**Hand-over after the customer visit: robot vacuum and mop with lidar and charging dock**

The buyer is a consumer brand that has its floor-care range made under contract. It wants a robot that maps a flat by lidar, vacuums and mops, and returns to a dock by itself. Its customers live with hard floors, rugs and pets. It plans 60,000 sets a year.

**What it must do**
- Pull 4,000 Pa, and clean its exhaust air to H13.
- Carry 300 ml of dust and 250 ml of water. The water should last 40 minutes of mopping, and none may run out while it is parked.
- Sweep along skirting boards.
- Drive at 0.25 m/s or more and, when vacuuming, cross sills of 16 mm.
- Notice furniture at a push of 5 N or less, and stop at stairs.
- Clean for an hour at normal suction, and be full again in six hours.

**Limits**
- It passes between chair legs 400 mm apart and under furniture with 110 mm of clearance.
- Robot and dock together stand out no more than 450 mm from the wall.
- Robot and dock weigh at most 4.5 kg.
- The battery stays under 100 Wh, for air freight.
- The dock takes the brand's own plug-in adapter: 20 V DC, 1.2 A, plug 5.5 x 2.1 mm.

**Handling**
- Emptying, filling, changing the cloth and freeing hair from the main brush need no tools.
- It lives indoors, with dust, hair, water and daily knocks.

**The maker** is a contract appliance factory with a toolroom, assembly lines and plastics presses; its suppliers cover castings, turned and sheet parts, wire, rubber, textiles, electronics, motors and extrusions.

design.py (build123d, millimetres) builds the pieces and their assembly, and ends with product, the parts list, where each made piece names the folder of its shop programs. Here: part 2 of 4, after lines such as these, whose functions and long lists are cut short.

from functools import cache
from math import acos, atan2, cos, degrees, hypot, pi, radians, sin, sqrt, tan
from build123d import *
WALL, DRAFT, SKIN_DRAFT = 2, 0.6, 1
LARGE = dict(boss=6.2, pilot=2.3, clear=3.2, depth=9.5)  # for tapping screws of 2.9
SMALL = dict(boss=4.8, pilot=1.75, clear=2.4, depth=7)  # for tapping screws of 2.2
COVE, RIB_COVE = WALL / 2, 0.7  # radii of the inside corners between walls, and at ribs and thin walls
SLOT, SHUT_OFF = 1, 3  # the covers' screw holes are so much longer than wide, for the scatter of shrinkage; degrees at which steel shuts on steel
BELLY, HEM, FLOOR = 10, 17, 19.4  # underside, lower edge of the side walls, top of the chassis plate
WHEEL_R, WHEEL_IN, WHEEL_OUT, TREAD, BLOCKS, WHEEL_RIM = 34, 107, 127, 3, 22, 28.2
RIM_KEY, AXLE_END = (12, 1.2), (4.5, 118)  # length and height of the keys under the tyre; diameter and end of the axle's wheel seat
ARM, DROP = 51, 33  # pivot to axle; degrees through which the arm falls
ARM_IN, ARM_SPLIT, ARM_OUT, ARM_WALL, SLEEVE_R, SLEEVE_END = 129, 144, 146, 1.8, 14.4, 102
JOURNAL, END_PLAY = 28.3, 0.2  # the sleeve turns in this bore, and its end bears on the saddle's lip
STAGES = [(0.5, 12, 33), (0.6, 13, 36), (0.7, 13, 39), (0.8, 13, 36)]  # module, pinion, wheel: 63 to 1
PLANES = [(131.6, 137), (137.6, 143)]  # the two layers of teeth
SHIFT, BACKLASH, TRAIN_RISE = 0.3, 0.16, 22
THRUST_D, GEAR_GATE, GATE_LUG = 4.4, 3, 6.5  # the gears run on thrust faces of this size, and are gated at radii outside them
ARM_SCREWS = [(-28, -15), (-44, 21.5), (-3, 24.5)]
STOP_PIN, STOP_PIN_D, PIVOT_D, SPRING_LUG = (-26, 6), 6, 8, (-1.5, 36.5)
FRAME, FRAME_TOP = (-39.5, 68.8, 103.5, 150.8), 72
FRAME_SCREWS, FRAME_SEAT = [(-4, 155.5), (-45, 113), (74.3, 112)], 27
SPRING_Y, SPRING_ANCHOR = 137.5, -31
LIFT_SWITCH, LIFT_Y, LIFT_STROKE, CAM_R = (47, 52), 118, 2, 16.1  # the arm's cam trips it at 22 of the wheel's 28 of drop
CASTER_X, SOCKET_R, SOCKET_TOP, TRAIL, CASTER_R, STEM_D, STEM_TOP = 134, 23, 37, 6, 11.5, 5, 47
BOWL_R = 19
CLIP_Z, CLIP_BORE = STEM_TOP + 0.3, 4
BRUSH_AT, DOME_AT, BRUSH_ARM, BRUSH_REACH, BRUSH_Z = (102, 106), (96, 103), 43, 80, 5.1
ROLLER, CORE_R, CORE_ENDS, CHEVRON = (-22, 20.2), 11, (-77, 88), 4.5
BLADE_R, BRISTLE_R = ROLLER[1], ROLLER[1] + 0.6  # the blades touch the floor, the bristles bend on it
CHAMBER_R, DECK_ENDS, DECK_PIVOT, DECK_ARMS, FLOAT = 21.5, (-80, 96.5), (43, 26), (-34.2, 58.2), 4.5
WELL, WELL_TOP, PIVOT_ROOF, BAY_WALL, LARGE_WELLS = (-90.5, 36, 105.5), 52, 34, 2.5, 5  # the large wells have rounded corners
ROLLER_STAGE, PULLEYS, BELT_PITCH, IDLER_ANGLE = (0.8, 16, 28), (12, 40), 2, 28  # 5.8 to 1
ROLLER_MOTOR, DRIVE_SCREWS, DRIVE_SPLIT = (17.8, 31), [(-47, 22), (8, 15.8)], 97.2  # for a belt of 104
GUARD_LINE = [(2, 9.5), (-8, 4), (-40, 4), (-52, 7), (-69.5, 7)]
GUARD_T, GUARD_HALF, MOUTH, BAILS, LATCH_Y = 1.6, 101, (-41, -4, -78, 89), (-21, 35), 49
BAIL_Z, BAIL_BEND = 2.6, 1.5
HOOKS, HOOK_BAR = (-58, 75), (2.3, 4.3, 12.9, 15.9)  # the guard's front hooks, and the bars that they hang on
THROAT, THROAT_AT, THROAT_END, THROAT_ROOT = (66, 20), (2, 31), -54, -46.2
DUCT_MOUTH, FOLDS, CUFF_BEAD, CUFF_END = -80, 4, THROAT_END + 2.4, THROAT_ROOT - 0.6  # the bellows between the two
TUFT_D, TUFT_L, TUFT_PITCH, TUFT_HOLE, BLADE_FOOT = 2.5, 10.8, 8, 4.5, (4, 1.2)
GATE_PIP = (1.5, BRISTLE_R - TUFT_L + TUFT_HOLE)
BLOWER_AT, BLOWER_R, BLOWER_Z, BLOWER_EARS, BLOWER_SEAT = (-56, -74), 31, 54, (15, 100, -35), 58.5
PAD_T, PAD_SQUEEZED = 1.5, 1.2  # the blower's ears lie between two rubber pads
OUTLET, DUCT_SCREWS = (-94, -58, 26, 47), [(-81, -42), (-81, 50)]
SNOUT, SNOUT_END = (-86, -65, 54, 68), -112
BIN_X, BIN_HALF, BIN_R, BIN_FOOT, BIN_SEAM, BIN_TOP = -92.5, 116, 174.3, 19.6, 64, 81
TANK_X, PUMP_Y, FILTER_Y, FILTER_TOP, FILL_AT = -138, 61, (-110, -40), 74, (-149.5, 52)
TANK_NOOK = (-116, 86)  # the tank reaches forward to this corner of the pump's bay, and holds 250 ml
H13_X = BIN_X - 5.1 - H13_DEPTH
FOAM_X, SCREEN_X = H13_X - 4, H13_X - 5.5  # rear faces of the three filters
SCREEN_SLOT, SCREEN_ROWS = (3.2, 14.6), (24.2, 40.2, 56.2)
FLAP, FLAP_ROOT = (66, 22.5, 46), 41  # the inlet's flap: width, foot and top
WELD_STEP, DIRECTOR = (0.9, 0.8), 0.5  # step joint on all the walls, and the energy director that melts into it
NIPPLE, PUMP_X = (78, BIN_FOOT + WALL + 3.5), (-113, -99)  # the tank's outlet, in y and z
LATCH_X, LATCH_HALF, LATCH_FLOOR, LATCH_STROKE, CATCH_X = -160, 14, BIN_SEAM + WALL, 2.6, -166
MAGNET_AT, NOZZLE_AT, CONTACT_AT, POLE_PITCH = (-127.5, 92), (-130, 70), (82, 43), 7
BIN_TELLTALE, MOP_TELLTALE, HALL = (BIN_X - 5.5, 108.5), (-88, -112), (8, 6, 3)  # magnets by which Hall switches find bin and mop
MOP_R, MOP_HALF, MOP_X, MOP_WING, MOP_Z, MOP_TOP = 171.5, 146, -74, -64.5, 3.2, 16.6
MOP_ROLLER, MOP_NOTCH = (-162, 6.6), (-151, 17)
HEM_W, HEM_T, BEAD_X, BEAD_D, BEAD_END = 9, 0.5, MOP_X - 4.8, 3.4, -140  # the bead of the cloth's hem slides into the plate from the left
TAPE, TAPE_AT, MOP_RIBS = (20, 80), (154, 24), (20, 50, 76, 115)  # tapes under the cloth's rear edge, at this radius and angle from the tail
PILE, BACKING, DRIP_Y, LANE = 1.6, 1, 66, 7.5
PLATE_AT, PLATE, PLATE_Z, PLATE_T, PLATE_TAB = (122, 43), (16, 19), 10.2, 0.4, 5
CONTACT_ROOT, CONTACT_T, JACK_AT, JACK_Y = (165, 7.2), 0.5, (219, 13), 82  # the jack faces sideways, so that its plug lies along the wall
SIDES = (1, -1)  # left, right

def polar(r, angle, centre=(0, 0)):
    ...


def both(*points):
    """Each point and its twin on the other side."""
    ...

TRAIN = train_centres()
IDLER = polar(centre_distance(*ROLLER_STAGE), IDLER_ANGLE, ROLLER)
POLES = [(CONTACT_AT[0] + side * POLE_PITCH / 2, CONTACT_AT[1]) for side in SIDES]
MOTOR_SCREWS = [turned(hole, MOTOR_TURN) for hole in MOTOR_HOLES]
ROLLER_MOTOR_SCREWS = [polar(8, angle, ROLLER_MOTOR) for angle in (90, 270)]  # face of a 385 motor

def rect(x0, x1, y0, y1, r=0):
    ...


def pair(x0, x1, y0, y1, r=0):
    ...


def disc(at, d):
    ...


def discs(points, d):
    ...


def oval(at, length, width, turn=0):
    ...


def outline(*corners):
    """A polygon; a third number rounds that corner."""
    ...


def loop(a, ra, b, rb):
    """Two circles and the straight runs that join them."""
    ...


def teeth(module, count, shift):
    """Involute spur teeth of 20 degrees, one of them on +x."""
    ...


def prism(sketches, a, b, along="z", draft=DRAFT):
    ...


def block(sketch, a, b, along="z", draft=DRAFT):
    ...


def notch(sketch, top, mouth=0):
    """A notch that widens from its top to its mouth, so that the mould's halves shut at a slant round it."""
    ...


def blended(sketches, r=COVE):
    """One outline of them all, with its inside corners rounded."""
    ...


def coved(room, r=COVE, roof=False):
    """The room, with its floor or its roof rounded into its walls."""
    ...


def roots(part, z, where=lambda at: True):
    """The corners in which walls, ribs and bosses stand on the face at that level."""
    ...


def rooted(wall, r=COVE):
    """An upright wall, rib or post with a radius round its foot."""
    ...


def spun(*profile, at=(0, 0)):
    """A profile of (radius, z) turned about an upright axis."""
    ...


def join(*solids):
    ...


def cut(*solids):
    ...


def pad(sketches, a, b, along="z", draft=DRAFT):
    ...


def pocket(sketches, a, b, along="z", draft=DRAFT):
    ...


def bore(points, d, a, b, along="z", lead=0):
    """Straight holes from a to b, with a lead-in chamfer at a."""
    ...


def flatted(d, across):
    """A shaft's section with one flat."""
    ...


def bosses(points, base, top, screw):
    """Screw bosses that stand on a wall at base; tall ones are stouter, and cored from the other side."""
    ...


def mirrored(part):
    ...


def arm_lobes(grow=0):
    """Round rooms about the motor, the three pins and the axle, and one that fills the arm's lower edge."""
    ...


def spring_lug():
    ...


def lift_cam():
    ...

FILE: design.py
@cache
def make_right_arm():
    floor, axle = ARM_IN + WALL, TRAIN[-1]
    with BuildPart() as arm:
        webs = [loop(at, 1.2, centre, 1.2) for at, centre in zip(ARM_SCREWS, (TRAIN[3], TRAIN[3], TRAIN[1]))]
        pad(blended(arm_lobes(ARM_WALL) + discs(ARM_SCREWS, SMALL["boss"] + 0.4) + webs), ARM_SPLIT, ARM_IN)
        pad(spring_lug(), SPRING_Y + 1.5, SPRING_Y - 1.5)
        pad(lift_cam(), ARM_SPLIT, LIFT_Y - 5)
        cut(*(coved(room) for room in prism(arm_lobes(), ARM_SPLIT, floor)))
        pad(disc((0, 0), 2 * SLEEVE_R - 0.2), ARM_IN + 0.5, SLEEVE_END)
        root = spun((0, ARM_IN + 1), (SLEEVE_R + 1, ARM_IN + 1), (SLEEVE_R + 1, ARM_IN), (SLEEVE_R - 0.2, ARM_IN, COVE), (SLEEVE_R - 0.2, ARM_IN - 2), (0, ARM_IN - 2))
        join(root & block(blended(arm_lobes(ARM_WALL - 0.4)[1:]), ARM_IN + 1, ARM_IN - 2))
        cut(coved(block(disc((0, 0), 25.2), SLEEVE_END, ARM_IN), RIB_COVE, roof=True))
        # bush seat, and the collar that keeps hair out
        tip = ARM_IN - 6
        join(spun((0, tip), (5.7, tip), (5.8, ARM_IN, COVE), (15, ARM_IN, COVE), (15.1, tip), (16.4, tip), (16.5, ARM_IN, RIB_COVE), (17.25, ARM_IN), (17.25, ARM_IN + 1), (0, ARM_IN + 1), at=axle))
        bore([axle], 7.92, floor, ARM_IN - 6, lead=0.3)
        pocket(disc(axle, 8.14), ARM_IN - 6, ARM_IN - 2, draft=1)
        bore([(0, 0)], 6.6, ARM_IN, floor, lead=0.3)
        bore(MOTOR_SCREWS, 2.7, ARM_IN, floor)
        pad(discs(TRAIN[2:4], 5), ARM_IN, ARM_IN - 1.4)
        bore(TRAIN[1:4], 1.98, floor, ARM_IN, lead=0.3)  # the pins are pressed in, the first of them down onto the motor's face
        bore(ARM_SCREWS, SMALL["pilot"], ARM_SPLIT, ARM_SPLIT - 8, lead=0.3)
        pocket(discs(ARM_SCREWS, 2.8), ARM_IN, ARM_SPLIT - 9.5)
        bore([(SPRING_LUG[0] + 1, SPRING_LUG[1])], 2, SPRING_Y - 2, SPRING_Y + 2)
    return arm.part


def make_left_arm():
    return mirrored(make_right_arm())


def cover_spigot():
    """Centres the cover inside the arm's wall; it is left out where the two upper wheels turn."""
    outer, wheels = arm_lobes(-0.06), arm_lobes(0.5)
    return outer[0] + outer[1:] - arm_lobes(-1.3) - [wheels[2], wheels[4]]


@cache
def make_right_arm_cover():
    with BuildPart() as cover:
        pad(arm_lobes(ARM_WALL), ARM_SPLIT, ARM_OUT)
        pad(discs(ARM_SCREWS, SMALL["boss"] + 0.4) + [loop(at, 2, centre, 2) for at, centre in zip(ARM_SCREWS, (TRAIN[3], TRAIN[3], TRAIN[1]))], ARM_SPLIT, ARM_SPLIT + 1.2)
        pad(cover_spigot(), ARM_SPLIT, ARM_SPLIT - WALL)
        pad(discs(TRAIN[1:4], THRUST_D) + [disc(TRAIN[4], 8.6)], ARM_SPLIT, PLANES[1][1] + 0.3)
        pad(disc((0, 0), 3), ARM_SPLIT, PLANES[0][1] + 0.6)  # keeps the pinion on its shaft
        pad(disc(TRAIN[4], 9), ARM_OUT, ARM_OUT + 1.2)
        pad([disc((0, 0), PIVOT_D + 0.1), disc(STOP_PIN, STOP_PIN_D + 0.05)], ARM_OUT, FRAME[3])
        pad(disc((0, 0), 12), ARM_OUT, FRAME[3] - 3.3)
        pocket([disc((0, 0), PIVOT_D - 3.4), disc(STOP_PIN, STOP_PIN_D - 3.2)], FRAME[3], ARM_OUT)
        bore(TRAIN[1:4], 2.1, PLANES[1][1] + 0.3, ARM_OUT - 0.9, lead=0.3)
        bore([TRAIN[4]], 5.2, PLANES[1][1] + 0.3, ARM_OUT + 0.1, lead=0.3)
        bore(ARM_SCREWS, SMALL["clear"], ARM_SPLIT, ARM_OUT)
        bore(ARM_SCREWS, 4.6, ARM_SPLIT + 1.2, ARM_OUT + 1)
    return cover.part


def make_left_arm_cover():
    return mirrored(make_right_arm_cover())


def gear_wheel(module, count, a, b, hub, faces):
    """A toothed rim on a web, cored on the faces named."""
    pad(teeth(module, count, -SHIFT), a, b, draft=0)
    ring = disc((0, 0), module * (count - 2.5 - 2 * SHIFT) - 3) - disc((0, 0), hub)
    for face in faces:
        pocket(ring, face, face + (1.6 if face == a else -1.6) * 2 / len(faces), draft=0)


def make_motor_pinion():
    module, count, _ = STAGES[0]
    with BuildPart() as pinion:
        pad(teeth(module, count, SHIFT), *PLANES[0], draft=0)
        pocket(flatted(1.94, 1.46), *PLANES[0], draft=0)
        bore([(0, 0)], 1.94, PLANES[0][0], PLANES[0][0] + 0.4, lead=0.3)
    return pinion.part


def cluster(stage):
    """The wheel of one stage with the pinion of the next."""
    (module, _, count), (next_module, next_count, _) = STAGES[stage : stage + 2]
    (a, b), (c, d) = PLANES[stage % 2], PLANES[1 - stage % 2]
    with BuildPart() as gear:
        gear_wheel(module, count, a, b, 2 * GEAR_GATE + 1.4 if stage % 2 else 5.4, [b if stage % 2 else a])
        pad(teeth(next_module, next_count, SHIFT), *((c, a) if stage % 2 else (b, d)), draft=0)
        pad(disc((0, 0), THRUST_D), PLANES[0][0], ARM_IN + WALL + 0.1)
        bore([(0, 0)], 2.15, ARM_IN + WALL + 0.1, PLANES[1][1], lead=0.3)
    return gear.part


def make_first_gear():
    return cluster(0)


def make_second_gear():
    return cluster(1)


def make_third_gear():
    return cluster(2)


def make_axle_gear():
    module, _, count = STAGES[-1]
    with BuildPart() as gear:
        gear_wheel(module, count, *PLANES[1], 9, PLANES[1])
        hub = ARM_IN + WALL + 1.2  # at the flange of the bush
        pad(disc((0, 0), 9), PLANES[1][0], hub)
        pad([Rot(0, 0, angle) * loop((3.5, 0), 1.1, (GATE_LUG, 0), 1.1) for angle in (0, 180)], PLANES[1][1] - 1.6, PLANES[1][1])  # it is gated on one of the lugs, clear of the cover's boss
        bore([(0, 0)], 4.92, hub, PLANES[1][1], lead=0.3)
        pocket(disc((0, 0), 5.2), hub, PLANES[0][1] - 1, draft=1)
    return gear.part


def axle_profile():
    a, b, (d, step) = WHEEL_IN + WALL + 0.5, ARM_OUT - 0.4, AXLE_END
    return [(0, a), (d / 2 - 0.4, a), (d / 2, a + 0.4), (d / 2, step), (2.5, step + 1), (2.5, b - 0.4), (2.1, b), (0, b)]


def make_axle():
    """Knurled where the wheel and the gear sit; the wheel's end is stepped down, so that its knurl passes the bush."""
    with BuildPart() as axle:
        join(spun(*axle_profile()))
    return axle.part


def wheel_rim():
    """A drum with a dovetail key under every second pair of blocks: the tyre locks round them, against torque and side loads."""
    middle, (length, height) = (WHEEL_IN + WHEEL_OUT) / 2, RIM_KEY
    key = outline((WHEEL_RIM - 0.4, -1.6), (WHEEL_RIM + height, -2.5), (WHEEL_RIM + height, 2.5), (WHEEL_RIM - 0.4, 1.6))
    keys = [Rot(0, 0, 270 + 360 * (k + 0.25) / BLOCKS) * key for k in range(0, BLOCKS, 2)]
    rim = spun((0, WHEEL_IN), (WHEEL_RIM - 0.1, WHEEL_IN), (WHEEL_RIM, middle), (WHEEL_RIM - 0.1, WHEEL_OUT), (0, WHEEL_OUT))
    return rim.fuse(*(half for way in SIDES for half in prism(keys, middle, middle + way * length / 2)))


def make_wheel():
    with BuildPart() as wheel:
        middle = (WHEEL_IN + WHEEL_OUT) / 2
        join(wheel_rim())
        cut(coved(block(disc((0, 0), 2 * WHEEL_RIM - 3.8), WHEEL_OUT, WHEEL_IN + WALL)))
        join(rooted(block(disc((0, 0), 10.4), WHEEL_IN + WALL, ARM_IN - 6.2)))
        spoke = rooted(block(rect(4, WHEEL_RIM - 1.5, -0.7, 0.7), WHEEL_IN + WALL, middle + 2), RIB_COVE)
        join(*(Rot(0, 0, angle) * spoke for angle in range(0, 360, 60)))
        bore([(0, 0)], AXLE_END[0] - 0.08, ARM_IN - 6.2, WHEEL_IN + WALL + 0.5)
        pocket(disc((0, 0), 5.22), ARM_IN - 6.2, WHEEL_IN + WALL + 7.5, draft=1)
    return wheel.part


def make_tyre():
    middle, root, pitch = (WHEEL_IN + WHEEL_OUT) / 2, WHEEL_R - TREAD, 360 / BLOCKS
    with BuildPart() as tyre:
        for row, edge in enumerate((WHEEL_OUT, WHEEL_IN)):
            corners = [polar(r, 270 + pitch * (k + row / 2 + share)) for k in range(BLOCKS) for r, share in ((root, -0.34), (WHEEL_R, -0.2), (WHEEL_R, 0.2), (root, 0.34))]
            pad(outline(*corners), middle, edge, draft=0)
        cut(wheel_rim())
    return tyre.part


def frame_room(grow=0):
    back, front, inner, outer = FRAME
    inset = WALL + 0.2 - grow
    corners = [(back + inset, inner + inset, 4 - inset), (front - inset, inner + inset, 4 - inset), (front - inset, outer - inset, 8 - inset), (back + inset, outer - inset, 4 - inset)]
    return coved(block(outline(*corners), FLOOR - (grow < WALL), FRAME_TOP - WALL + min(grow, WALL), draft=0.5), COVE + grow, roof=True)


def switch_pocket(grow=0):
    x = LIFT_SWITCH[0]
    return rect(x - 6.65 - grow, x + 6.65 + grow, LIFT_Y - 2.65 - grow, LIFT_Y + 2.65 + grow, grow + 0.4)


@cache
def frame_notches():
    """The inner wall stands on the deck's well, and both walls on the saddles of the arm; others pass the stop pin and the well of a cliff sensor."""
    back, front, inner, outer = FRAME
    pin_x, pin_z = ARM + STOP_PIN[0], WHEEL_R + STOP_PIN[1]
    in_wall, out_wall = (inner - 0.2, inner + 3.1), (outer - 3.3, outer + 0.2)
    tops = [(rect(back - 0.2, WELL[1], *in_wall), WELL_TOP + 0.1), (rect(WELL[1] - 1, ARM, *in_wall), WHEEL_R + 6), (rect(ARM, front + 0.2, *in_wall), WHEEL_R),
            (rect(ARM - 7.2, ARM + 7.2, *out_wall), WHEEL_R), (rect(62.1, front + 0.2, 128.1, outer + 0.2), HEM + 10.3), (rect(pin_x - 4.3, pin_x + 8.3, *out_wall), pin_z + STOP_PIN_D / 2)]
    bearings = [block(disc((ARM, WHEEL_R), d), wall[0] - 3, wall[1] + 3, "y", 0) & notch(rect(ARM - d, ARM + d, *wall), WHEEL_R + d / 2 + 1) for d, wall in ((JOURNAL, in_wall), (PIVOT_D + 0.3, out_wall))]
    return [notch(sketch, top, FLOOR - 1) for sketch, top in tops] + bearings


def make_left_wheel_frame():
    back, front, _, outer = FRAME
    z = LIFT_SWITCH[1]
    with BuildPart() as frame:
        join(frame_room(WALL + 0.2))
        feet = [loop(at, 5.4, (min(max(at[0], back + 3), front - 3), min(at[1], outer - 3)), 5) for at in FRAME_SCREWS]
        pad(feet, FLOOR, FRAME_SEAT + WALL)
        cut(frame_room())
        pocket(discs(FRAME_SCREWS, 6.8), FLOOR, FRAME_SEAT)
        bore(FRAME_SCREWS, LARGE["clear"], FRAME_SEAT, FRAME_SEAT + WALL)
        cut(*frame_notches())
        # pocket of the lift switch, slot and eye of the spring
        pad(switch_pocket(2.1), FRAME_TOP - 1, z - 1.2)
        fillet(roots(frame, FRAME_TOP - WALL), COVE)
        pocket(switch_pocket(0.35), FRAME_TOP, z)
        bore([(ARM, LIFT_Y)], 3, z, z - 1.5)
        pocket(rect(SPRING_ANCHOR, ARM + 10, SPRING_Y - 3.9, SPRING_Y + 3.9), FRAME_TOP + 1, FRAME_TOP - 4)
        bore([(SPRING_ANCHOR - 2.5, SPRING_Y)], 2, FRAME_TOP, FRAME_TOP - WALL)
    return frame.part


def make_right_wheel_frame():
    with BuildPart() as frame:
        add(mirror(make_left_wheel_frame(), Plane.XZ, mode=Mode.PRIVATE))
    return frame.part


def coil(outer, wire, length):
    with BuildPart() as spring:
        pad(disc((0, 0), outer) - disc((0, 0), outer - 2 * wire), 0, length, draft=0)
    return spring.part


WHEEL_SPRING = dict(outer=7, wire=0.8, length=ARM + SPRING_LUG[0] - 2 - SPRING_ANCHOR)
LATCH_SPRING = dict(outer=7, wire=0.6, length=9)


def make_wheel_spring():
    return coil(**WHEEL_SPRING)


# Caster and side brushes, about their upright axes


def caster_pocket(grow=0):
    return coved(block(rect(-TRAIL - CASTER_R - 1 - grow, CASTER_R - TRAIL + 1 + grow, -9.6 - grow, 9.6 + grow, 5 + grow), 2, 2 * CASTER_R + 1.5 + grow), COVE + grow, roof=True)


def caster_bowl(inset=0):
    r = SOCKET_R - 1.5 - inset
    return spun((0, 5 + inset), (r - 2, 5 + inset, BOWL_R - inset), (r, 24), (r + 0.1, 31 + (inset > 0)), (0, 31 + (inset > 0)))


def make_caster_shell():
    with BuildPart() as shell:
        join(caster_bowl())
        hollow = caster_bowl(1.8) - caster_pocket(1.8)
        gutter = hollow.edges().filter_by(GeomType.BSPLINE).filter_by_position(Axis.Z, 0, CASTER_R)
        cut(hollow.fillet(RIB_COVE, gutter), caster_pocket())
        grooves = prism([rect(x - 0.4, x + 0.4, -SOCKET_R, SOCKET_R) for x in (4 - TRAIL, -4 - TRAIL)], 0, CASTER_R + 2)
        cut(*(groove - caster_bowl(0.4) for groove in grooves))
        pad(disc((0, 0), 2 * STEM_D), 2 * CASTER_R + 3, SOCKET_TOP - 3.6)
        fillet(roots(shell, 2 * CASTER_R + 3.3, lambda at: hypot(at.X, at.Y) < STEM_D + 0.1), COVE)
        bore([(0, 0)], STEM_D - 0.08, SOCKET_TOP - 3.6, 2 * CASTER_R + 3.2, lead=0.3)
        bore([(-TRAIL, CASTER_R)], 2.92, -12.5, 12.5, "y")
        bore([(-TRAIL, CASTER_R)], 3.4, 12.5, SOCKET_R, "y")
    return shell.part


def barrel(r, length, bore_d):
    """A crowned roller, cored from both ends."""
    half = length / 2
    with BuildPart() as roller:
        with BuildSketch(Plane.XZ):
            with BuildLine():
                ThreePointArc((r * 0.8, -half), (r, 0), (r * 0.8, half))
                Polyline((r * 0.8, half), (bore_d / 2 + 0.1, half), (bore_d / 2, 0), (bore_d / 2 + 0.1, -half), (r * 0.8, -half))
            make_face()
        revolve(axis=Axis.Z)
        for end in SIDES:
            cut(spun((bore_d / 2 + 1.5, end * half), (r * 0.8 - 1.4, end * half), (r * 0.8 - 1.55, end, COVE), (bore_d / 2 + 1.65, end, COVE)))
    return roller.part


def make_caster_roller():
    return barrel(CASTER_R, 18, 3.2)


def make_caster_pin():
    """Knurled at the end that goes in last."""
    return dowel(3, 24)


def stem_profile():
    r, low, collar, top = STEM_D / 2, 2 * CASTER_R + 3.7, SOCKET_TOP - 3.6, CLIP_Z + 2.5
    return [(0, low), (r - 0.3, low), (r, low + 0.3), (r, collar), (r + 1.2, collar), (r + 1.2, collar + 1.1), (r, collar + 1.1), (r, top - 0.3), (r - 0.3, top), (0, top)]


def make_caster_stem():
    with BuildPart() as stem:
        join(spun(*stem_profile()))
        pocket(disc((0, 0), 8) - disc((0, 0), CLIP_BORE), CLIP_Z, CLIP_Z + 0.75)
    return stem.part


def brush_dish():
    return spun((0, BRUSH_Z + 0.3), (6.2, BRUSH_Z + 0.3), (10.5, BRUSH_Z + 1.3), (13.7, BELLY - 1.3), (13.7, BELLY), (0, BELLY))


def hub_key():
    return outline(*(polar(5.8, angle) for angle in range(0, 360, 60)))


def make_brush_hub():
    """The rigid core that the screw clamps and the square shaft turns."""
    low = BRUSH_Z - 1.8
    with BuildPart() as hub:
        pad(hub_key(), low, BRUSH_Z + 0.3)
        pad(disc((0, 0), 9.4), BRUSH_Z + 0.3, 15)
        pocket(rect(-2.55, 2.55, -2.55, 2.55), 15, 7)
        bore([(0, 0)], 4.6, low, 5.3)
        bore([(0, 0)], 2.2, 5.3, 7)
    return hub.part


def make_side_brush():
    low, top = BRUSH_Z - 1.5, BELLY - 1.3
    with BuildPart() as brush:
        join(spun((0, low - 0.3), (6, low - 0.3), (12, low + 1.4), (15.8, low + 3), (16, top), (0, top)))
        pad([Rot(0, 0, angle) * outline((8, -3.6), (BRUSH_ARM, -2.8), (BRUSH_ARM, 2.8), (8, 3.6)) for angle in (0, 120, 240)], low, BRUSH_Z + 1.5)
        cut(brush_dish())
        pocket(hub_key(), low - 1, top, draft=0)
        cut(*(Rot(0, 0, angle) * tuft_root() for angle in (0, 120, 240)))
    return brush.part


def tuft_root(reach=0):
    return block(rect(BRUSH_ARM - 8, BRUSH_ARM + reach, -1.8, 1.8), BRUSH_Z - 0.6, BRUSH_Z + 0.6, draft=0)


def tuft(bend):
    """Nylon bristles that fan out and droop to the floor; bend: degrees by which they are pressed aside."""
    start, length, half = BRUSH_ARM + 1.5, BRUSH_REACH - BRUSH_ARM - 1.5, 0.6
    droop = [(0, BRUSH_Z), (length * 0.3, BRUSH_Z - 1.3), (length, half)]
    side_view = outline(*((x, z + half) for x, z in droop), *((x, z - half) for x, z in droop[::-1]))
    edge = [(0, 1.7), (length, 4.2), (length, 2.2), (length - 12, 1.2), (length, 1)]
    fan = outline(*edge, *((x, -y) for x, y in edge[::-1]))
    with BuildPart() as bristles:
        join(tuft_root(2.5), Pos(start, 0) * Rot(0, 0, bend) * (block(side_view, -6, 6, "y", 0) & block(fan, 0, 8, draft=0)))
    return bristles.part


def make_tuft():
    return tuft(0)


def make_bent_tuft():
    return tuft(-64)


# Brush deck. Its drive lies in (x, z), with its z toward the robot's right side


def guard_line(rise=0):
    return [(x, z + rise) for x, z in GUARD_LINE]


def under_guard(rise):
    """All that lies under the guard's face, raised by so much."""
    line = guard_line(rise)
    return block(outline((20, line[0][1]), *line, (-90, line[-1][1]), (-90, -30), (20, -30)), -130, 130, "y", 0)


def chamber(grow=0):
    """The roller's room: a half round on two skirts."""
    (x, z), r = ROLLER, CHAMBER_R + grow
    arch = disc(ROLLER, 2 * r) + outline((x - r, z), (x + r, z), (x + r + 0.25, 0), (x - r - 0.25, 0))
    ends = block(rect(-80, 40, DECK_ENDS[0] + WALL - grow - (grow == WALL), DECK_ENDS[1] - WALL + grow + 0.4), 0, 50)
    return block(arch, DECK_ENDS[0] + (grow < WALL) * grow / 4, 110, "y", 0) & ends


def throat(inset=0):
    return oval(THROAT_AT, THROAT[0] - 2 * inset, THROAT[1] - 2 * inset)


def oval_tube(*rows):
    """Through sections of the throat: (x, inset)."""
    return Solid.make_loft([Plane.YZ.offset(x).location * throat(inset).wire() for x, inset in rows], True)


def under_throat():
    return notch(rect(THROAT_END - 6, ROLLER[0] - 15, THROAT_AT[0] - THROAT[0] / 2 - 0.2, THROAT_AT[0] + THROAT[0] / 2 + 0.2), THROAT_AT[1])


def deck_arm():
    """An arm from the chamber to its pivot, in (x, z): its lower edge first."""
    x, z = DECK_PIVOT
    return [(-12, 16), (12, 16), (x + 4, z - 4, 3), (x + 4, z + 4, 3), (-12, 37)]


def make_deck():
    (x, z), pivot_x, end = ROLLER, DECK_PIVOT[0], DECK_ENDS[0]
    ledge = GUARD_LINE[-1][1] + GUARD_T
    with BuildPart() as deck:
        join(chamber(WALL))
        pad(throat(), x - 8, THROAT_END, "x")
        join(oval_tube((CUFF_BEAD - 1.4, 0.5), (CUFF_BEAD, -0.5), (CUFF_BEAD + 0.7, 0.5)))
        join(under_throat() & block(outline((THROAT_ROOT + 0.35, 0), (x, 0), (x, THROAT_AT[1]), (THROAT_ROOT, THROAT_AT[1])), -90, 90, "y", 0))
        side_view = block(outline(*deck_arm()), -90, 90, "y", 0)
        for y, way in zip(DECK_ARMS, (-1, 1)):
            join(block(rect(-12, pivot_x + 5, y - 1.4, y + 1.4), 15, 40) & side_view)
            pad(disc(DECK_PIVOT, 5), y, y + way * 4, "y", 0)
        pad([loop(at, 2.6, (x + (at[0] - x) * 0.7, at[1]), 2.6) for at in DRIVE_SCREWS], end, end + 8, "y", 0)
        pad(pair(GUARD_LINE[-1][0], x - CHAMBER_R - 1, LATCH_Y - 12, LATCH_Y + 12), ledge, ledge + WALL)
        pad([rect(x - 1, x + 1, y - 4, y + 4) for y in DECK_ARMS], z + CHAMBER_R + 1, WELL_TOP - WALL - (pivot_x - x) * sin(radians(FLOAT)) - 0.05)
        bar_back, bar_front, bar_low, bar_high = HOOK_BAR
        pad([rect(x + CHAMBER_R + 1, bar_front, y - 7.5, y + 7.5) for y in HOOKS], bar_low, bar_high)
        room = chamber()
        cut(room.fillet(COVE, room.edges().filter_by(GeomType.ELLIPSE)), under_guard(GUARD_T))
        pocket([rect(x + CHAMBER_R - 1, bar_back + 0.1, y - 5.5, y + 5.5) for y in HOOKS], GUARD_LINE[1][1], bar_high + 2.7)
        pocket(throat(WALL), THROAT_END, x, "x")
        pocket(pair(-64.15, -55.95, LATCH_Y - 5.3, LATCH_Y + 5.3), ledge, ledge + WALL)
        bore([ROLLER], 18.8, end, end + 3, "y")
        bore(DRIVE_SCREWS, SMALL["pilot"], end, end + 7, "y", lead=0.3)
        pocket(rect(x - 5.7, x + 5.7, DECK_ENDS[1] - 4, DECK_ENDS[1] + 2), 0, z + 5.4, draft=0.5)
    return deck.part


def drive_lobes(grow=0):
    return [disc(ROLLER, 2 * (12.6 + grow)), loop(IDLER, 14.6 + grow, ROLLER_MOTOR, 7.4 + grow), oval(ROLLER_MOTOR, 22.6 + 2 * grow, 12 + 2 * grow, 90)]


def drive_ears(r):
    return [loop(at, r, towards, r) for at, towards in zip(DRIVE_SCREWS, ((ROLLER[0] - 8, ROLLER[1]), (DRIVE_SCREWS[1][0] - 1, DRIVE_SCREWS[1][1] + 4)))]


BEARING_SEAT = 15.95  # bored after moulding, for a 688

def make_drive_case():
    face = -DECK_ENDS[0]
    with BuildPart() as case:
        pad(blended(drive_lobes(ARM_WALL) + discs(DRIVE_SCREWS, 5.4) + drive_ears(1.2)), DRIVE_SPLIT, face)
        cut(*(coved(room, RIB_COVE) for room in prism(drive_lobes(), DRIVE_SPLIT, face + WALL)))
        join(*(rooted(boss, RIB_COVE) for boss in prism([disc(ROLLER, 20), disc(IDLER, 6.4)], face + WALL, face + 5)))
        pad(disc(ROLLER, 18.6), face, face - 1)
        bore([ROLLER], BEARING_SEAT, face + 5, face + 0.3, lead=0.3)
        bore([ROLLER], 11, face - 1, face + 1)
        bore([IDLER], 3.05, face + 5, face + WALL, lead=0.3)
        pocket([oval(ROLLER_MOTOR, 11, 10.2), *(oval(at, 3.5, 2.7) for at in ROLLER_MOTOR_SCREWS)], face, face + WALL)  # slots to set the belt
        pocket(discs(DRIVE_SCREWS, SMALL["clear"] + 0.35), face, DRIVE_SPLIT)
    return case.part


def make_drive_cover():
    with BuildPart() as cover:
        pad(drive_lobes(ARM_WALL) + discs(DRIVE_SCREWS, 5.4) + drive_ears(2), DRIVE_SPLIT, DRIVE_SPLIT + WALL)
        pad([disc(ROLLER, 7.6), disc(IDLER, 6.4)], DRIVE_SPLIT + WALL, DRIVE_SPLIT + 4)
        bore([ROLLER], 4.2, DRIVE_SPLIT, DRIVE_SPLIT + 3, lead=0.3)
        bore([IDLER], 3.05, DRIVE_SPLIT, DRIVE_SPLIT + 3, lead=0.3)
        bore(DRIVE_SCREWS, SMALL["clear"], DRIVE_SPLIT, DRIVE_SPLIT + WALL)
    return cover.part


ROLLER_TEETH, BELT_BAND = (85.7, 90.3), (91.9, 96.3)


def pulley_r(count):
    return count * BELT_PITCH / (2 * pi) - 0.25


def pulley(count):
    """GT2 teeth with a flange on the inner side."""
    r = pulley_r(count)
    pad(disc((0, 0), 2 * r + 2.4), BELT_BAND[0] - 1.1, BELT_BAND[0] - 0.1)
    pad(disc((0, 0), 2 * r) - discs([polar(r - 0.15, 360 * k / count) for k in range(count)], 1.2), BELT_BAND[0] - 0.1, DRIVE_SPLIT - 0.3, draft=0)


def make_motor_pulley():
    with BuildPart() as wheel:
        pulley(PULLEYS[0])
        flange, foot = BELT_BAND[0] - 1.1, WALL + 0.6 - DECK_ENDS[0]
        pad(disc((0, 0), 5.4), flange, foot)  # keeps it in line, between the motor and the cover
        pocket(flatted(2.24, 1.96), flange, DRIVE_SPLIT, draft=0)
        pocket(disc((0, 0), 2.7), foot, flange)
    return wheel.part


def make_idler():
    module, count, _ = ROLLER_STAGE
    with BuildPart() as idler:
        pulley(PULLEYS[1])
        pad(teeth(module, count, SHIFT), ROLLER_TEETH[0] - 0.5, BELT_BAND[0] - 1.1, draft=0)
        pocket(disc((0, 0), 20.6) - disc((0, 0), 6), DRIVE_SPLIT, BELT_BAND[0] + 0.8)
        pocket(disc((0, 0), 8.4) - disc((0, 0), 5.8), ROLLER_TEETH[0] - 0.5, ROLLER_TEETH[0] + 2.4)
        bore([(0, 0)], 3.15, ROLLER_TEETH[0] - 0.5, DRIVE_SPLIT, lead=0.3)
    return idler.part


def make_roller_gear():
    module, _, count = ROLLER_STAGE
    face = -DECK_ENDS[0]
    with BuildPart() as gear:
        gear_wheel(module, count, *ROLLER_TEETH, 10.4, ROLLER_TEETH[1:])
        pad(disc((0, 0), 10.4), ROLLER_TEETH[0], face + 5.3)
        pad(disc((0, 0), 8.08), face + 5.3, face - 1, draft=0)
        pad(rect(-2.8, 2.8, -2.8, 2.8), face - 1, face - 6.5)
        pad(disc((0, 0), 4.1), ROLLER_TEETH[1], DRIVE_SPLIT + 2.5)
        pocket(disc((0, 0), 3.4), face - 6.5, ROLLER_TEETH[1] - 2)
    return gear.part


def make_belt():
    big, small = (pulley_r(count) for count in PULLEYS[::-1])
    with BuildPart() as belt:
        pad(loop(IDLER, big + 0.65, ROLLER_MOTOR, small + 0.65) - loop(IDLER, big, ROLLER_MOTOR, small), BELT_BAND[0], BELT_BAND[0] + 4, draft=0)
    return belt.part


# The roller and its pieces lie along y, about their axis.


def sleeve(inner, outer):
    return block(disc((0, 0), 2 * outer) - disc((0, 0), 2 * inner), *CORE_ENDS, "y", 0)


def chevron(thickness, draft=0):
    a, b = CORE_ENDS[0] + 2, CORE_ENDS[1] - 2
    line = [(CHEVRON, a), (-CHEVRON, (a + b) / 2), (CHEVRON, b)]
    return block(outline(*((x + thickness / 2, y) for x, y in line), *((x - thickness / 2, y) for x, y in line[::-1])), 0, BRISTLE_R + 1, draft=draft)


def blade_foot():
    width, depth = BLADE_FOOT
    return chevron(width) & sleeve(CORE_R - depth, CORE_R)


def tuft_seats():
    """Floors of the tufts' holes, in two chevrons between the blades; the bails pass between two tufts."""
    middle, half = sum(CORE_ENDS) / 2, (CORE_ENDS[1] - CORE_ENDS[0]) / 2 - 2
    row = [(CHEVRON * (2 * abs(y - middle) / half - 1), y) for y in range(CORE_ENDS[0] + 4, CORE_ENDS[1] - 4, TUFT_PITCH)]
    return [Rot(0, turn, 0) * Pos(x, y, sqrt(BRISTLE_R**2 - (abs(x) + TUFT_D / 2) ** 2) - TUFT_L) for turn in (90, 270) for x, y in row]


def core_bore(end):
    y, middle = CORE_ENDS[end], sum(CORE_ENDS) / 2
    return block(disc((0, 0), 17), y, middle + (1 if end else -1), "y", 0.55)


def core_keys():
    return block(rect(-CORE_R - 1, CORE_R + 1, -2.1, 2.1), CORE_ENDS[0], CORE_ENDS[0] + 1.9, "y")


def make_roller_core():
    boss, hole = block(disc((0, 0), 5.2), -2.5, TUFT_HOLE), block(disc((0, 0), TUFT_D), TUFT_HOLE, 0)
    pip = block(disc((GATE_PIP[0], sum(CORE_ENDS) / 2), 3), CORE_R - 1, GATE_PIP[1])  # it is gated on one, and the other keeps the balance
    with BuildPart() as core:
        pad(disc((0, 0), 2 * CORE_R), *CORE_ENDS, "y", 0)
        join(*(seat * boss for seat in tuft_seats()), *(Rot(0, turn, 0) * pip for turn in (90, 270)))
        cut(*(seat * hole for seat in tuft_seats()))
        cut(core_bore(0), core_bore(1), core_keys(), blade_foot(), Rot(0, 180, 0) * blade_foot())
    return core.part


def make_blade():
    """Moulded onto the core, to which its broad foot fuses."""
    with BuildPart() as blade:
        join(blade_foot(), chevron(2, DRAFT) & sleeve(CORE_R - 0.5, BLADE_R))
        pocket([rect(-10, 10, y - 1.6, y + 1.6) for y in BAILS], BRISTLE_R + 1, 14)
    return blade.part


def make_roller_tuft():
    root = TUFT_D / 2 + 0.02
    with BuildPart() as bristles:
        join(spun((0, 0), (root - TUFT_HOLE * tan(radians(DRAFT)), 0), (root, TUFT_HOLE), (2.9, TUFT_L), (0, TUFT_L)) & block(rect(-root - 0.02, root + 0.02, -3, 3), 0, TUFT_L, draft=0))
    return bristles.part


def plug(hole):
    """Closes an end of the core, from z = 0 inward."""
    with BuildPart() as end:
        pad(disc((0, 0), 16.9), 0, 9, draft=0.55)
        pocket(disc((0, 0), 13.8) - disc((0, 0), 10.4 if hole else 7), 9, WALL)
        if hole:
            pad(rect(1 - CORE_R, CORE_R - 1, -2, 2), 0, 1.8)
            pocket(rect(-2.95, 2.95, -2.95, 2.95), 0, 7)
        else:
            bore([(0, 0)], 3.1, 0, 7, lead=0.3)
    return end.part


def make_drive_plug():
    return plug(True)


def make_bearing_plug():
    return plug(False)


def make_bearing_cap():
    with BuildPart() as cap:
        pad(rect(-5.4, 5.4, -5.4, 5.4, 1), 0, 8.5)
        bore([(0, 0)], 7.1, 0, 3.5, lead=0.3)
        bore([(0, 0)], 6, 3.5, 6.8)
    return cap.part


def guard_clip():
    """A hairpin spring with its barb and finger tab, in (x, z)."""
    low, catch = GUARD_LINE[-1][1], GUARD_LINE[-1][1] + GUARD_T + WALL + 0.05
    return outline((-56, low), (-56.4, 20, 2.9), (-63.6, 20, 2.9), (-63.9, catch + 3), (-64.95, catch + 0.4), (-64.95, catch), (-64, catch), (-64.1, low), (-62.6, low),
                   (-62.4, 18.8, 1.7), (-57.6, 18.8, 1.7), (-57.4, low))


def clip_widths():
    return prism(pair(-70, -50, LATCH_Y - 5.1, LATCH_Y + 5.1), 6, 21, draft=SHUT_OFF)


def guard_hook():
    """Hangs on a bar of the deck, onto which the clips press it; in (x, z)."""
    (x, z), catch = GUARD_LINE[0], HOOK_BAR[3] + 0.15
    return outline((x - 1.8, z), (x, z), (x + 0.08, catch), (x + 1.2, catch), (x + 1.2, catch + 0.5), (x - 0.2, catch + 2), (x - 1.6, catch + 2))


def bail_ends():
    """Tips of a bail's two legs, in (x, z)."""
    return (MOUTH[0] - 0.9, 8.5), (MOUTH[1] + 1.8, 11)


def make_guard():
    x, z = ROLLER
    with BuildPart() as guard:
        join(under_guard(GUARD_T) & block(rect(GUARD_LINE[-1][0], GUARD_LINE[0][0], -GUARD_HALF, GUARD_HALF, 2), 0, 14, draft=0))
        cut(under_guard(0))
        pocket([rect(*MOUTH, 2), *pair(-68, -57.4, LATCH_Y - 11, LATCH_Y + 11)], 0, 14, draft=0)
        join(*(block(guard_clip(), -GUARD_HALF, GUARD_HALF, "y", 0) & width for width in clip_widths()))
        for y in HOOKS:
            join(block(guard_hook(), y - 5.2, y + 5.2, "y", 0) & block(rect(-5, 8, y - 5, y + 5), 6, 21))
        for (leg, top), y in ((end, y) for end in bail_ends() for y in BAILS):
            join(block(disc((leg, y), 3.3), 0, top) - under_guard(0))
        skid = outline((-5, 6.2), (-18, 2.2, 20), (-38, 2.2, 20), (-51, 7.2), (-40, 4.8), (-8, 4.8))
        for y in (-88, -96):
            pad(skid, y - 0.7, y + 0.7, "y", 0)
        # cradle and back stop of the bearing cap
        pad(rect(x - 5, x + 5, CORE_ENDS[1] + 2, CORE_ENDS[1] + 3.6), GUARD_LINE[1][1] + 1, z - 5.4)
        pad(rect(x - 5, x + 5, CORE_ENDS[1] + 10.2, CORE_ENDS[1] + 12), GUARD_LINE[1][1] + 1, z + 3)
        bore([(leg, y) for leg, _ in bail_ends() for y in BAILS], 1.15, 0, 14)
    return guard.part


def make_bail():
    rear, front = bail_ends()
    with BuildPart() as bail:
        with BuildLine(Plane.XZ) as path:
            FilletPolyline(rear, (rear[0], BAIL_Z), (front[0], BAIL_Z), front, radius=BAIL_BEND)
        with BuildSketch(Plane(path.line @ 0, z_dir=path.line % 0)):
            Circle(0.5)
        sweep(path=path.line)
    return bail.part


def make_lip():
    with BuildPart() as lip:
        pad(rect(-GUARD_HALF + 2, GUARD_HALF - 2, 0.6, GUARD_LINE[-1][1] + GUARD_T), 0, 1, draft=0)
    return lip.part


# Air ways


def outlet(grow=0):
    y0, y1, z0, z1 = OUTLET
    return rect(y0 - grow, y1 + grow, z0 - grow, z1 + grow, 2 + grow)


def suction_cup(inset):
    """The elbow under the blower; its floor climbs over the deck."""
    floor = OUTLET[2] - WALL + inset
    side_view = outline((-100, floor - 1), (-63 - inset / 2, floor - 1), (-37.5 - inset, 46.5 + inset / 3), (-37.5 - inset, 60), (-100, 60))
    return block(outlet(WALL - inset), WELL[0], -30, "x") & block(side_view, -120, 0, "y", 0)


def make_duct_wall():
    back, _, half = WELL
    top = WELL_TOP - WALL
    with BuildPart() as duct:
        pad(outline((2.6 - half, HEM), (half - 2.6, HEM), (half - 2.6, top, COVE), (2.6 - half, top, COVE)), back, back + WALL, "x")
        join(suction_cup(0))
        fillet(duct.faces().filter_by(Plane.YZ).sort_by(Axis.X)[1].inner_wires().edges(), RIB_COVE)
        pad(throat(), back + 1, DUCT_MOUTH, "x")  # the bellows lies against the wall round it
        pad([rect(y - 2.3, y + 2.3, top - 8, top) for _, y in DUCT_SCREWS], back + 1, DUCT_SCREWS[0][0] + 2.6, "x", 0.5)
        cut(suction_cup(WALL))
        pocket(throat(WALL), back, DUCT_MOUTH, "x")
        bore(POLES, 4.06, back + WALL, back, "x", lead=0.3)
        bore([BLOWER_AT], 24, top + 1, top - 4.2)
        bore(DUCT_SCREWS, SMALL["pilot"], top, top - 6.5, lead=0.3)
    return duct.part


def bellows_folds(wall=0):
    pitch = (THROAT_END - DUCT_MOUTH) / FOLDS / 2
    return [(WELL[0] + WALL, 0.4 - wall), (DUCT_MOUTH, 0.4 - wall), *((DUCT_MOUTH + pitch * k, (-0.9 if k % 2 else WALL) - wall) for k in range(1, 2 * FOLDS)), (THROAT_END - 0.6, 0.6 - wall)]


def bellows_room():
    return oval_tube(*bellows_folds(), (CUFF_BEAD - 1.1, 0.6), (CUFF_BEAD, -0.2), (CUFF_BEAD + 0.55, 0.6), (CUFF_END, 0.6))


def make_bellows():
    """Glued over the duct; its folds take the deck's stroke, and the groove of its thick cuff locks on the bead of the deck's throat."""
    with BuildPart() as bellows:
        join(oval_tube(*bellows_folds(1.15), (THROAT_END + 0.4, -1.4), (CUFF_END, -1.4)))
        cut(bellows_room())
    return bellows.part


def flat(sketch, thickness):
    with BuildPart() as piece:
        pad(sketch, 0, thickness, draft=0)
    return piece.part


def make_inlet_gasket():
    return flat(throat(-2) - throat(WALL), 3)


def make_outlet_gasket():
    return flat(outlet(3) - outlet(-1), 3)


def make_blower_gasket():
    return flat(disc((0, 0), 34) - disc((0, 0), 24), 8)


def make_blower_pad():
    return flat(disc((0, 0), 9.5) - disc((0, 0), 5), PAD_T)


def snout(grow=0):
    x0, x1, z0, z1 = SNOUT
    return rect(x0 - grow, x1 + grow, z0 - grow, z1 + grow, 2 + grow)


def exhaust_mouth():
    """The duct is cut off at a slant, toward the silencer."""
    x, _, z0, z1 = SNOUT
    return block(outline((x - 3, -122), (x + 0.5, -122), (x + 8, -141), (x + 8.2, -144), (x - 3, -144)), z0 - 3, z1 + 3, draft=0)


def make_exhaust_duct():
    start, end = SNOUT_END + 6, -143
    with BuildPart() as duct:
        pad(snout(1.6), start, end, "y")
        pocket(snout(0.2), start, end + 1.5, "y")
        cut(exhaust_mouth())
    return duct.part


def make_silencer():
    return flat(rect(-17, 17, FLOOR, 69), 8)


# Bin and mop


def bin_plan(inset=0):
    return disc((0, 0), 2 * (BIN_R - inset)) & rect(-200, BIN_X - inset, inset - BIN_HALF, BIN_HALF - inset)


def tank_faces(grow=0):
    """The tank's partition, so far in from its wet face: x of the long run, y of the short run, and x of the nook's front."""
    return TANK_X - 1 + grow, TANK_NOOK[1] + 1 - grow, TANK_NOOK[0] - 1 + grow


def tank_plan(grow=0):
    back, side, front = tank_faces(grow)
    return outline((-200, -200), (back, -200), (back, side), (front, side), (front, 200), (-200, 200))


def bin_rooms():
    # dust chamber, pump bay and water tank
    inside = bin_plan(WALL)
    dry = inside - tank_plan(WALL)
    return [dry & rect(-200, 0, -200, PUMP_Y - 1), dry & rect(-200, 0, PUMP_Y + 1, 200), inside & tank_plan()]


def hatch(inset=0):
    return rect(TANK_X + 8 + inset, BIN_X - WALL - inset, -BIN_HALF + WALL + 1 + inset, PUMP_Y - 1 - inset, max(4.4 - inset, 1))


def weld_step(play=0):
    """One half of the outer wall and of both partitions, unbroken round each room."""
    width = WELD_STEP[0] + play
    inside = bin_plan(WALL - width)
    partitions = tank_plan(width) - tank_plan(-play) + rect(TANK_X - 1, 0, PUMP_Y - 1 - play, PUMP_Y - 1 + width)
    return inside - (bin_plan(WALL + play) - partitions)


def energy_directors(foot):
    """A sharp ridge along the middle of the whole step."""
    inset = WALL - WELD_STEP[0] / 2
    ridge = lambda at: [(at - 0.3, foot), (at + 0.3, foot), (at, foot + DIRECTOR)]
    back, side, front = tank_faces(WELD_STEP[0] / 2)
    along_x = [block(outline(*ridge(y)), start, end, "x", 0)
               for y, start, end in ((inset - BIN_HALF, -200, 0), (BIN_HALF - inset, -200, 0), (PUMP_Y + 1 - inset, back, 0), (side, back, front))]
    along_y = [block(outline(*ridge(x)), start, end, "y", 0) for x, start, end in ((BIN_X - inset, -200, 200), (back, -200, side + 0.3), (front, side - 0.3, 200))]
    return [run & block(bin_plan(inset - 0.35), BIN_FOOT, BIN_TOP, draft=0) for run in (*along_x, *along_y, spun(*ridge(BIN_R - inset)))]


def drain():
    """A gutter from the nipple, out through the pump bay's front wall."""
    floor = BIN_FOOT + WALL
    return block(rect(NIPPLE[0] - 3, NIPPLE[0] + 3, floor - 0.5, NIPPLE[1] + 3), BIN_X + 0.5, TANK_X + 1.4, "x")


def make_bin():
    return bin_tub(welded=True)


def bin_tub(welded):
    """Before it is welded its step is lower, and carries the energy directors."""
    floor, (y0, y1), magnets = BIN_FOOT + WALL, FILTER_Y, both(MAGNET_AT)
    step = BIN_SEAM + WELD_STEP[1] - (0 if welded else DIRECTOR / 3)
    with BuildPart() as tub:
        pad(bin_plan(), BIN_SEAM, BIN_FOOT)
        cut(*(room.fillet(COVE, room.edges() - room.edges().group_by(Axis.Z)[-1]) for room in prism(bin_rooms(), BIN_SEAM, floor)))
        pad(weld_step(), BIN_SEAM, step)
        if not welded:
            join(*energy_directors(step))
        # guides of the filters, cradles of the pump and of a magnet, sockets of the mop, the tank's nipple and the drip nozzle
        rails = [rect(SCREEN_X - 1.5, BIN_X - 1, y + way * 0.1, y + way * 1.8) for y, way in ((y0, -1), (y1, 1))]
        rails += [rect(SCREEN_X - 1.5, SCREEN_X, y + way * 1.8, y - way * 3) for y, way in ((y0, -1), (y1, 1))]
        pad(rails, floor, BIN_SEAM - 8, draft=0.5)
        pad([rect(x - 0.05 * way, x + 1.55 * way, 67, 73.5) for x, way in zip(PUMP_X, (-1, 1))], floor, floor + 3)
        pad(rect(BIN_TELLTALE[0] - 1.4, BIN_TELLTALE[0], BIN_TELLTALE[1] - 1, BIN_HALF - 1), floor, floor + 6)
        pad(discs(magnets, 15), floor, floor + 2.5)
        pad(discs(magnets, 11), floor + 2.5, floor + 4.5)
        pad(disc(NOZZLE_AT, 3), floor, floor + 6)
        cut(drain())
        pad(disc(NIPPLE, 3.4), TANK_X + 1, TANK_X + 8, "x", 2)
        bore([NIPPLE], 1.6, TANK_X + 8, TANK_X - 2, "x")
        bore(magnets, 11.3, BIN_FOOT, BIN_FOOT + 2.5, lead=0.5)
        bore(magnets, 8.1, BIN_FOOT + 2.5, BIN_FOOT + 5.5)
        bore([NOZZLE_AT], 1.4, BIN_FOOT, floor + 6)
        pocket([throat(WALL + 0.5), outlet(-1), *discs(POLES, 4.06)], BIN_X + 1, BIN_X - WALL - 0.8, "x", 0)
    return tub.part


def latch_pocket(grow=0):
    return rect(-190, LATCH_X + 8 + grow, -LATCH_HALF - grow, LATCH_HALF + grow)


def fill_recess(grow=0):
    """Takes the plug, its tab and a fingertip."""
    return loop(FILL_AT, 10.5 + grow, (FILL_AT[0], FILL_AT[1] - 18), 5.5 + grow)


def bin_top_rooms(cove=0):
    shafts = [block(latch_pocket(WALL), BIN_SEAM, BIN_TOP, draft=-DRAFT), block(fill_recess(WALL), BIN_TOP, BIN_TOP - 4, draft=0)]
    rooms = prism(bin_rooms(), BIN_SEAM, BIN_TOP - WALL)
    if cove:
        rooms = [room.fillet(cove, room.edges() - room.edges().group_by(Axis.Z)[0]) for room in rooms]
    return [room.cut(*shafts) for room in rooms]


def make_bin_top():
    with BuildPart() as top:
        pad(bin_plan(), BIN_SEAM, BIN_TOP)
        fillet(top.edges().group_by(Axis.Z)[-1].filter_by(Axis.X), WALL)
        cut(*bin_top_rooms(COVE))
        pocket(weld_step(0.1), BIN_SEAM, BIN_SEAM + WELD_STEP[1])
        pocket(latch_pocket(0.15) + oval((LATCH_X + 7.6, 0), 6, 2, 90), BIN_TOP, LATCH_FLOOR)  # a groove passes the vestige of the latch's gate
        collar = hatch(-1.5) + rect(TANK_X, BIN_X, -BIN_HALF, FILTER_Y[0] + 1)  # its right end runs solid into the walls
        pad(collar & bin_plan(1), BIN_TOP - 1, FILTER_TOP)
        pocket(hatch(-1.3) + Pos(6, 0) * hatch(-1.3), BIN_TOP, BIN_TOP - WALL + 0.4)
        pocket(hatch(), BIN_TOP, FILTER_TOP - 1, draft=0.5)
        pocket(fill_recess(), BIN_TOP, BIN_TOP - WALL)
        bore([FILL_AT], 14, BIN_TOP - WALL, BIN_TOP - 4, lead=0.4)
        bosses([(LATCH_X, 0)], LATCH_FLOOR, LATCH_FLOOR + 10.8, SMALL)
    return top.part


def make_bin_lid():
    under = BIN_TOP - WALL + 0.4
    with BuildPart() as lid:
        pad(hatch(-1.1), under, BIN_TOP)
        pad(hatch(2.4) - hatch(3.8), under, FILTER_TOP)
        pad([rect(SCREEN_X, SCREEN_X + 1.4, FILTER_Y[0] + 0.5, FILTER_Y[1]), rect(SCREEN_X, BIN_X - 5.5, FILTER_Y[1] - 1.4, FILTER_Y[1])], under, FILTER_TOP)
        # two wells, to lift it by the bar between them
        pad(rect(TANK_X + 15, BIN_X - 9, -18, 18, 4), under, BIN_TOP - 8.6)
        fillet(roots(lid, under), RIB_COVE)
        cut(*(coved(well, RIB_COVE) for well in prism(pair(TANK_X + 16.6, BIN_X - 10.6, 0.8, 16.4, 2.4), BIN_TOP, BIN_TOP - 7)))
    return lid.part


def make_lid_seal():
    """A band round the lid's skirt, with a thin lip that the hatch folds."""
    with BuildPart() as seal:
        pad(hatch(1.4) - hatch(2.45), 0, 3.8, draft=0)
        pad(hatch(-0.35) - hatch(2), 1.1, 2)
    return seal.part


def make_flap():
    width, foot, top = FLAP
    return flat(rect(-width / 2, width / 2, foot - FLAP_ROOT, top - FLAP_ROOT, 2), 0.5)


def make_fill_plug():
    with BuildPart() as bung:
        pad(loop((0, 0), 10, (0, -11), 4), 0, -WALL)
        join(spun((7.3, -WALL), (7.3, -4.1), (7.7, -4.4), (6.4, -6), (5.2, -6), (5.2, -WALL)))
        bore([(0, 0)], 1.3, 0, -WALL)  # vent
    return bung.part


def make_latch():
    """Pressed down by its shelf, it takes its two teeth from behind the top cover's catch."""
    low, web, half = LATCH_FLOOR + LATCH_STROKE, LATCH_FLOOR + LATCH_SPRING["length"], LATCH_HALF - 0.3
    tooth = outline((CATCH_X + 0.2, BIN_TOP - 1), (CATCH_X + 0.2, BIN_TOP + 2.4), (CATCH_X + 1, BIN_TOP + 2.4), (CATCH_X + 5, BIN_TOP - 0.5), (CATCH_X + 5, BIN_TOP - 1))
    with BuildPart() as latch:
        pad(rect(CATCH_X, LATCH_X + 7.7, -half, half), low, BIN_TOP - 0.4)
        pad(rect(-BIN_R + 0.9, CATCH_X + 1, 0.1 - half, half - 0.1), low, low + WALL)
        fillet(roots(latch, low + WALL), COVE)
        for side in SIDES:
            pad(tooth, side * 7, side * 10, "y", 0)
        cut(coved(block(rect(CATCH_X + 1.6, LATCH_X + 6.1, -half + 1.6, half - 1.6, 1), low, web), RIB_COVE, roof=True))
        cut(*(coved(core, RIB_COVE, roof=True) for core in prism(pair(CATCH_X + 1.8, LATCH_X + 5.9, 5, half - 1.8, 1), web - 1, BIN_TOP - 2.2)))
        pocket(rect(LATCH_X - 4, LATCH_X + 5.6, -3.9, 3.9, 1), BIN_TOP, web + 1.8)
        bore([(LATCH_X, 0)], 5.3, web, web + 1.8)
    return latch.part


def make_latch_spring():
    return coil(**LATCH_SPRING)


def filter_face(inset=0):
    return rect(FILTER_Y[0] + inset, FILTER_Y[1] - inset, BIN_FOOT + WALL + inset, FILTER_TOP - inset)


def make_foam_filter():
    return flat(filter_face(1.5), H13_X - FOAM_X)


def make_filter_gasket():
    return flat(filter_face() - filter_face(6), 4)


def make_screen():
    with BuildPart() as screen:
        floor, rim = FOAM_X - SCREEN_X, H13_X - SCREEN_X  # its rim presses the H13 filter onto its gasket
        pad(filter_face(), 0, rim)
        cut(coved(block(filter_face(1.1), rim, floor), 0.55))
        pocket([rect(y, y + SCREEN_SLOT[0], z, z + SCREEN_SLOT[1], RIB_COVE) for y in (FILTER_Y[0] + 3.5 + 4.6 * k for k in range(14)) for z in SCREEN_ROWS], 0, floor)
    return screen.part


def mop_plan(inset=0):
    front = [rect(MOP_X - inset, 0, -GUARD_HALF - 2 - inset, GUARD_HALF + 2 + inset)]
    return (disc((0, 0), 2 * (MOP_R - inset)) & rect(-200, MOP_WING - inset, inset - MOP_HALF, MOP_HALF - inset)) - front


def mop_notch(grow=0):
    return rect(-200, MOP_NOTCH[0] + grow, -MOP_NOTCH[1] - grow, MOP_NOTCH[1] + grow, 5 + grow)


def mop_form(inset=0):
    side_view = outline((-200, MOP_Z + inset), (MOP_X - 3, MOP_Z + inset), (MOP_WING + 1, 7 + inset), (MOP_WING + 1, 30), (-200, 30))
    return block(mop_plan(inset), MOP_TOP, MOP_Z - 1) & block(side_view, -200, 200, "y", 0)


def troughs(grow=0):
    """One lane leads the water to the middle; the other shares it evenly between the two drip holes."""
    x, y = NOZZLE_AT
    lane = lambda x, y0, y1: rect(x - 3 - grow, x + 3 + grow, y0 - grow, y1 + grow, 2 + grow)
    return lane(x, -3, y + 5) + lane(x + LANE, -DRIP_Y - 3, DRIP_Y + 3) + rect(x, x + LANE, -3 - grow, 3 + grow)


def bead_arches():
    spans = [(side * y - 1.4, side * y + 1.4) for y in MOP_RIBS for side in SIDES] + [(MOP_HALF - 9.4, MOP_HALF + 1), (BEAD_END - 0.5, 9.4 - MOP_HALF)]
    half = BEAD_D / 2 + 0.4
    return prism([rect(BEAD_X - half, BEAD_X + half, a, b) for a, b in spans], MOP_Z - 0.5, MOP_Z + WALL + BEAD_D + 0.6, draft=SHUT_OFF)


def wing_notches():
    """The front wall of the wings is lower than the rest, and their tips lower still."""
    tips = [notch(tip, 8.5, MOP_TOP) for tip in pair(MOP_X - 3.8, MOP_WING + 0.5, MOP_HALF - 5.8, MOP_HALF + 0.5)]
    return [*tips, notch(rect(MOP_X - 0.3, MOP_WING + 2, -MOP_HALF - 2, MOP_HALF + 2), 13.2, MOP_TOP)]


def make_mop_plate():
    floor, (x, z), magnets = MOP_Z + WALL, MOP_ROLLER, both(MAGNET_AT)
    with BuildPart() as plate:
        join(mop_form())
        cut(mop_form(WALL) & coved(block(disc((0, 0), 2 * (MOP_R - WALL)), MOP_TOP, floor)))
        cut(*wing_notches())
        join(*(fin & mop_form(0.5) for fin in prism(pair(MOP_X - 3, MOP_WING - 1, MOP_HALF - 9, MOP_HALF - 7.6), floor - 1, 13)))
        pocket(rect(-200, -150, -LATCH_HALF - 22, LATCH_HALF + 22), MOP_TOP, MOP_TOP - 1)
        pad(mop_notch() & mop_plan(0.2), MOP_Z, MOP_Z - 1.6)
        # troughs that spread the water, posts of the magnets and ribs
        pad(troughs(1.5), floor, MOP_TOP)
        pocket(troughs(), MOP_TOP, floor)
        pad(discs(magnets, 11.2), floor, BIN_FOOT + 2.5)
        fillet(roots(plate, floor, lambda at: -140 < at.X < -116 and abs(at.Y) < 100), RIB_COVE)
        ribs = [rect(-100.8, -99.2, -137.5, 137.5), rect(-86.8, -85.2, -144.6, 144.6), rect(-114.8, -113.2, -80, 80), rect(-144.8, -143.2, -89.5, 89.5)]
        ribs += [rib for y in MOP_RIBS for rib in pair(-114 if y < 80 else -100, MOP_X - 1, y - 0.8, y + 0.8)]
        join(*(rooted(rib, RIB_COVE) & mop_form(0.5) for rib in prism(ribs, floor, floor + 8)))
        join(rooted(block(disc(MOP_TELLTALE, 11.2), floor, MOP_TOP), RIB_COVE))
        pad(pair(x - 4, x + 4, 5, 7.6), floor, z + 3.5)
        pocket(rect(x - z - 0.7, x + z + 0.7, -5, 5), 0, floor + RIB_COVE, draft=0)
        bore([(x, z)], 1.94, -8, 8, "y")
        bore([(x, z)], 2.4, 8, MOP_HALF, "y")
        bore(both((NOZZLE_AT[0] + LANE, DRIP_Y)), 1.5, floor, MOP_Z)
        bore(magnets, 8.1, BIN_FOOT + 2.5, BIN_FOOT - 0.5)
        pocket(discs(magnets, 8), MOP_Z, BIN_FOOT - 2)
        bore([MOP_TELLTALE], 8.1, MOP_TOP, MOP_TOP - 3)
        pocket(disc(MOP_TELLTALE, 8), MOP_Z, MOP_TOP - 4.5)
        # slit of the hem; the ribs arch over its bead, and carry the strip in front of it
        pocket(rect(BEAD_X - 0.65, BEAD_X + 0.65, BEAD_END - 0.5, MOP_HALF + 1), MOP_Z - 0.5, floor + 0.3)
        cut(*bead_arches())
    return plate.part


def make_mop_roller():
    with BuildPart() as roller:
        join(spun((1.1, -4.7), (MOP_ROLLER[1] - 0.2, -4.7, 1), (MOP_ROLLER[1] - 0.1, 0), (MOP_ROLLER[1] - 0.2, 4.7, 1), (1.1, 4.7)))
        for end in SIDES:
            pocket(disc((0, 0), 9.4) - disc((0, 0), 5), end * 4.7, end)
    return roller.part


def make_mop_pin():
    """Knurled at the end that goes in last."""
    return dowel(2, 16)


def cloth_plan(inset=0):
    return (disc((0, 0), 2 * (MOP_R - 0.5 - inset)) & rect(-200, MOP_X - 1 - inset, inset - MOP_HALF, MOP_HALF - inset)) - mop_notch(0.5 + inset)


def make_cloth():
    return flat(cloth_plan(5) & rect(-200, MOP_X - 1 - HEM_W, -200, 200), PILE)


def make_cloth_backing():
    return flat(cloth_plan(), BACKING)


def make_hem():
    """Piping tape, folded round the backing's front edge; its corded bead stands over the plate's slit."""
    edge, top, bead_z = MOP_X - 1, PILE + BACKING, MOP_Z + WALL + BEAD_D / 2
    fold = rect(edge - HEM_W, edge + HEM_T, PILE - HEM_T, top + HEM_T, 0.4) - rect(edge - HEM_W - 1, edge, PILE, top)
    with BuildPart() as hem:
        pad(fold, -MOP_HALF, MOP_HALF, "y", 0)
        pad(rect(BEAD_X - HEM_T, BEAD_X + HEM_T, top, bead_z) + disc((BEAD_X, bead_z), BEAD_D), BEAD_END, MOP_HALF, "y", 0)
    return hem.part


# Inside the dock


def contact_line():
    (x, z), half = CONTACT_ROOT, CONTACT_T / 2
    return [(x + 4, z + half), (x - 6, z + half), (PLATE_AT[0] + 8, 4.2), (PLATE_AT[0], PLATE_Z + 0.25), (PLATE_AT[0] - 4.5, 6)]
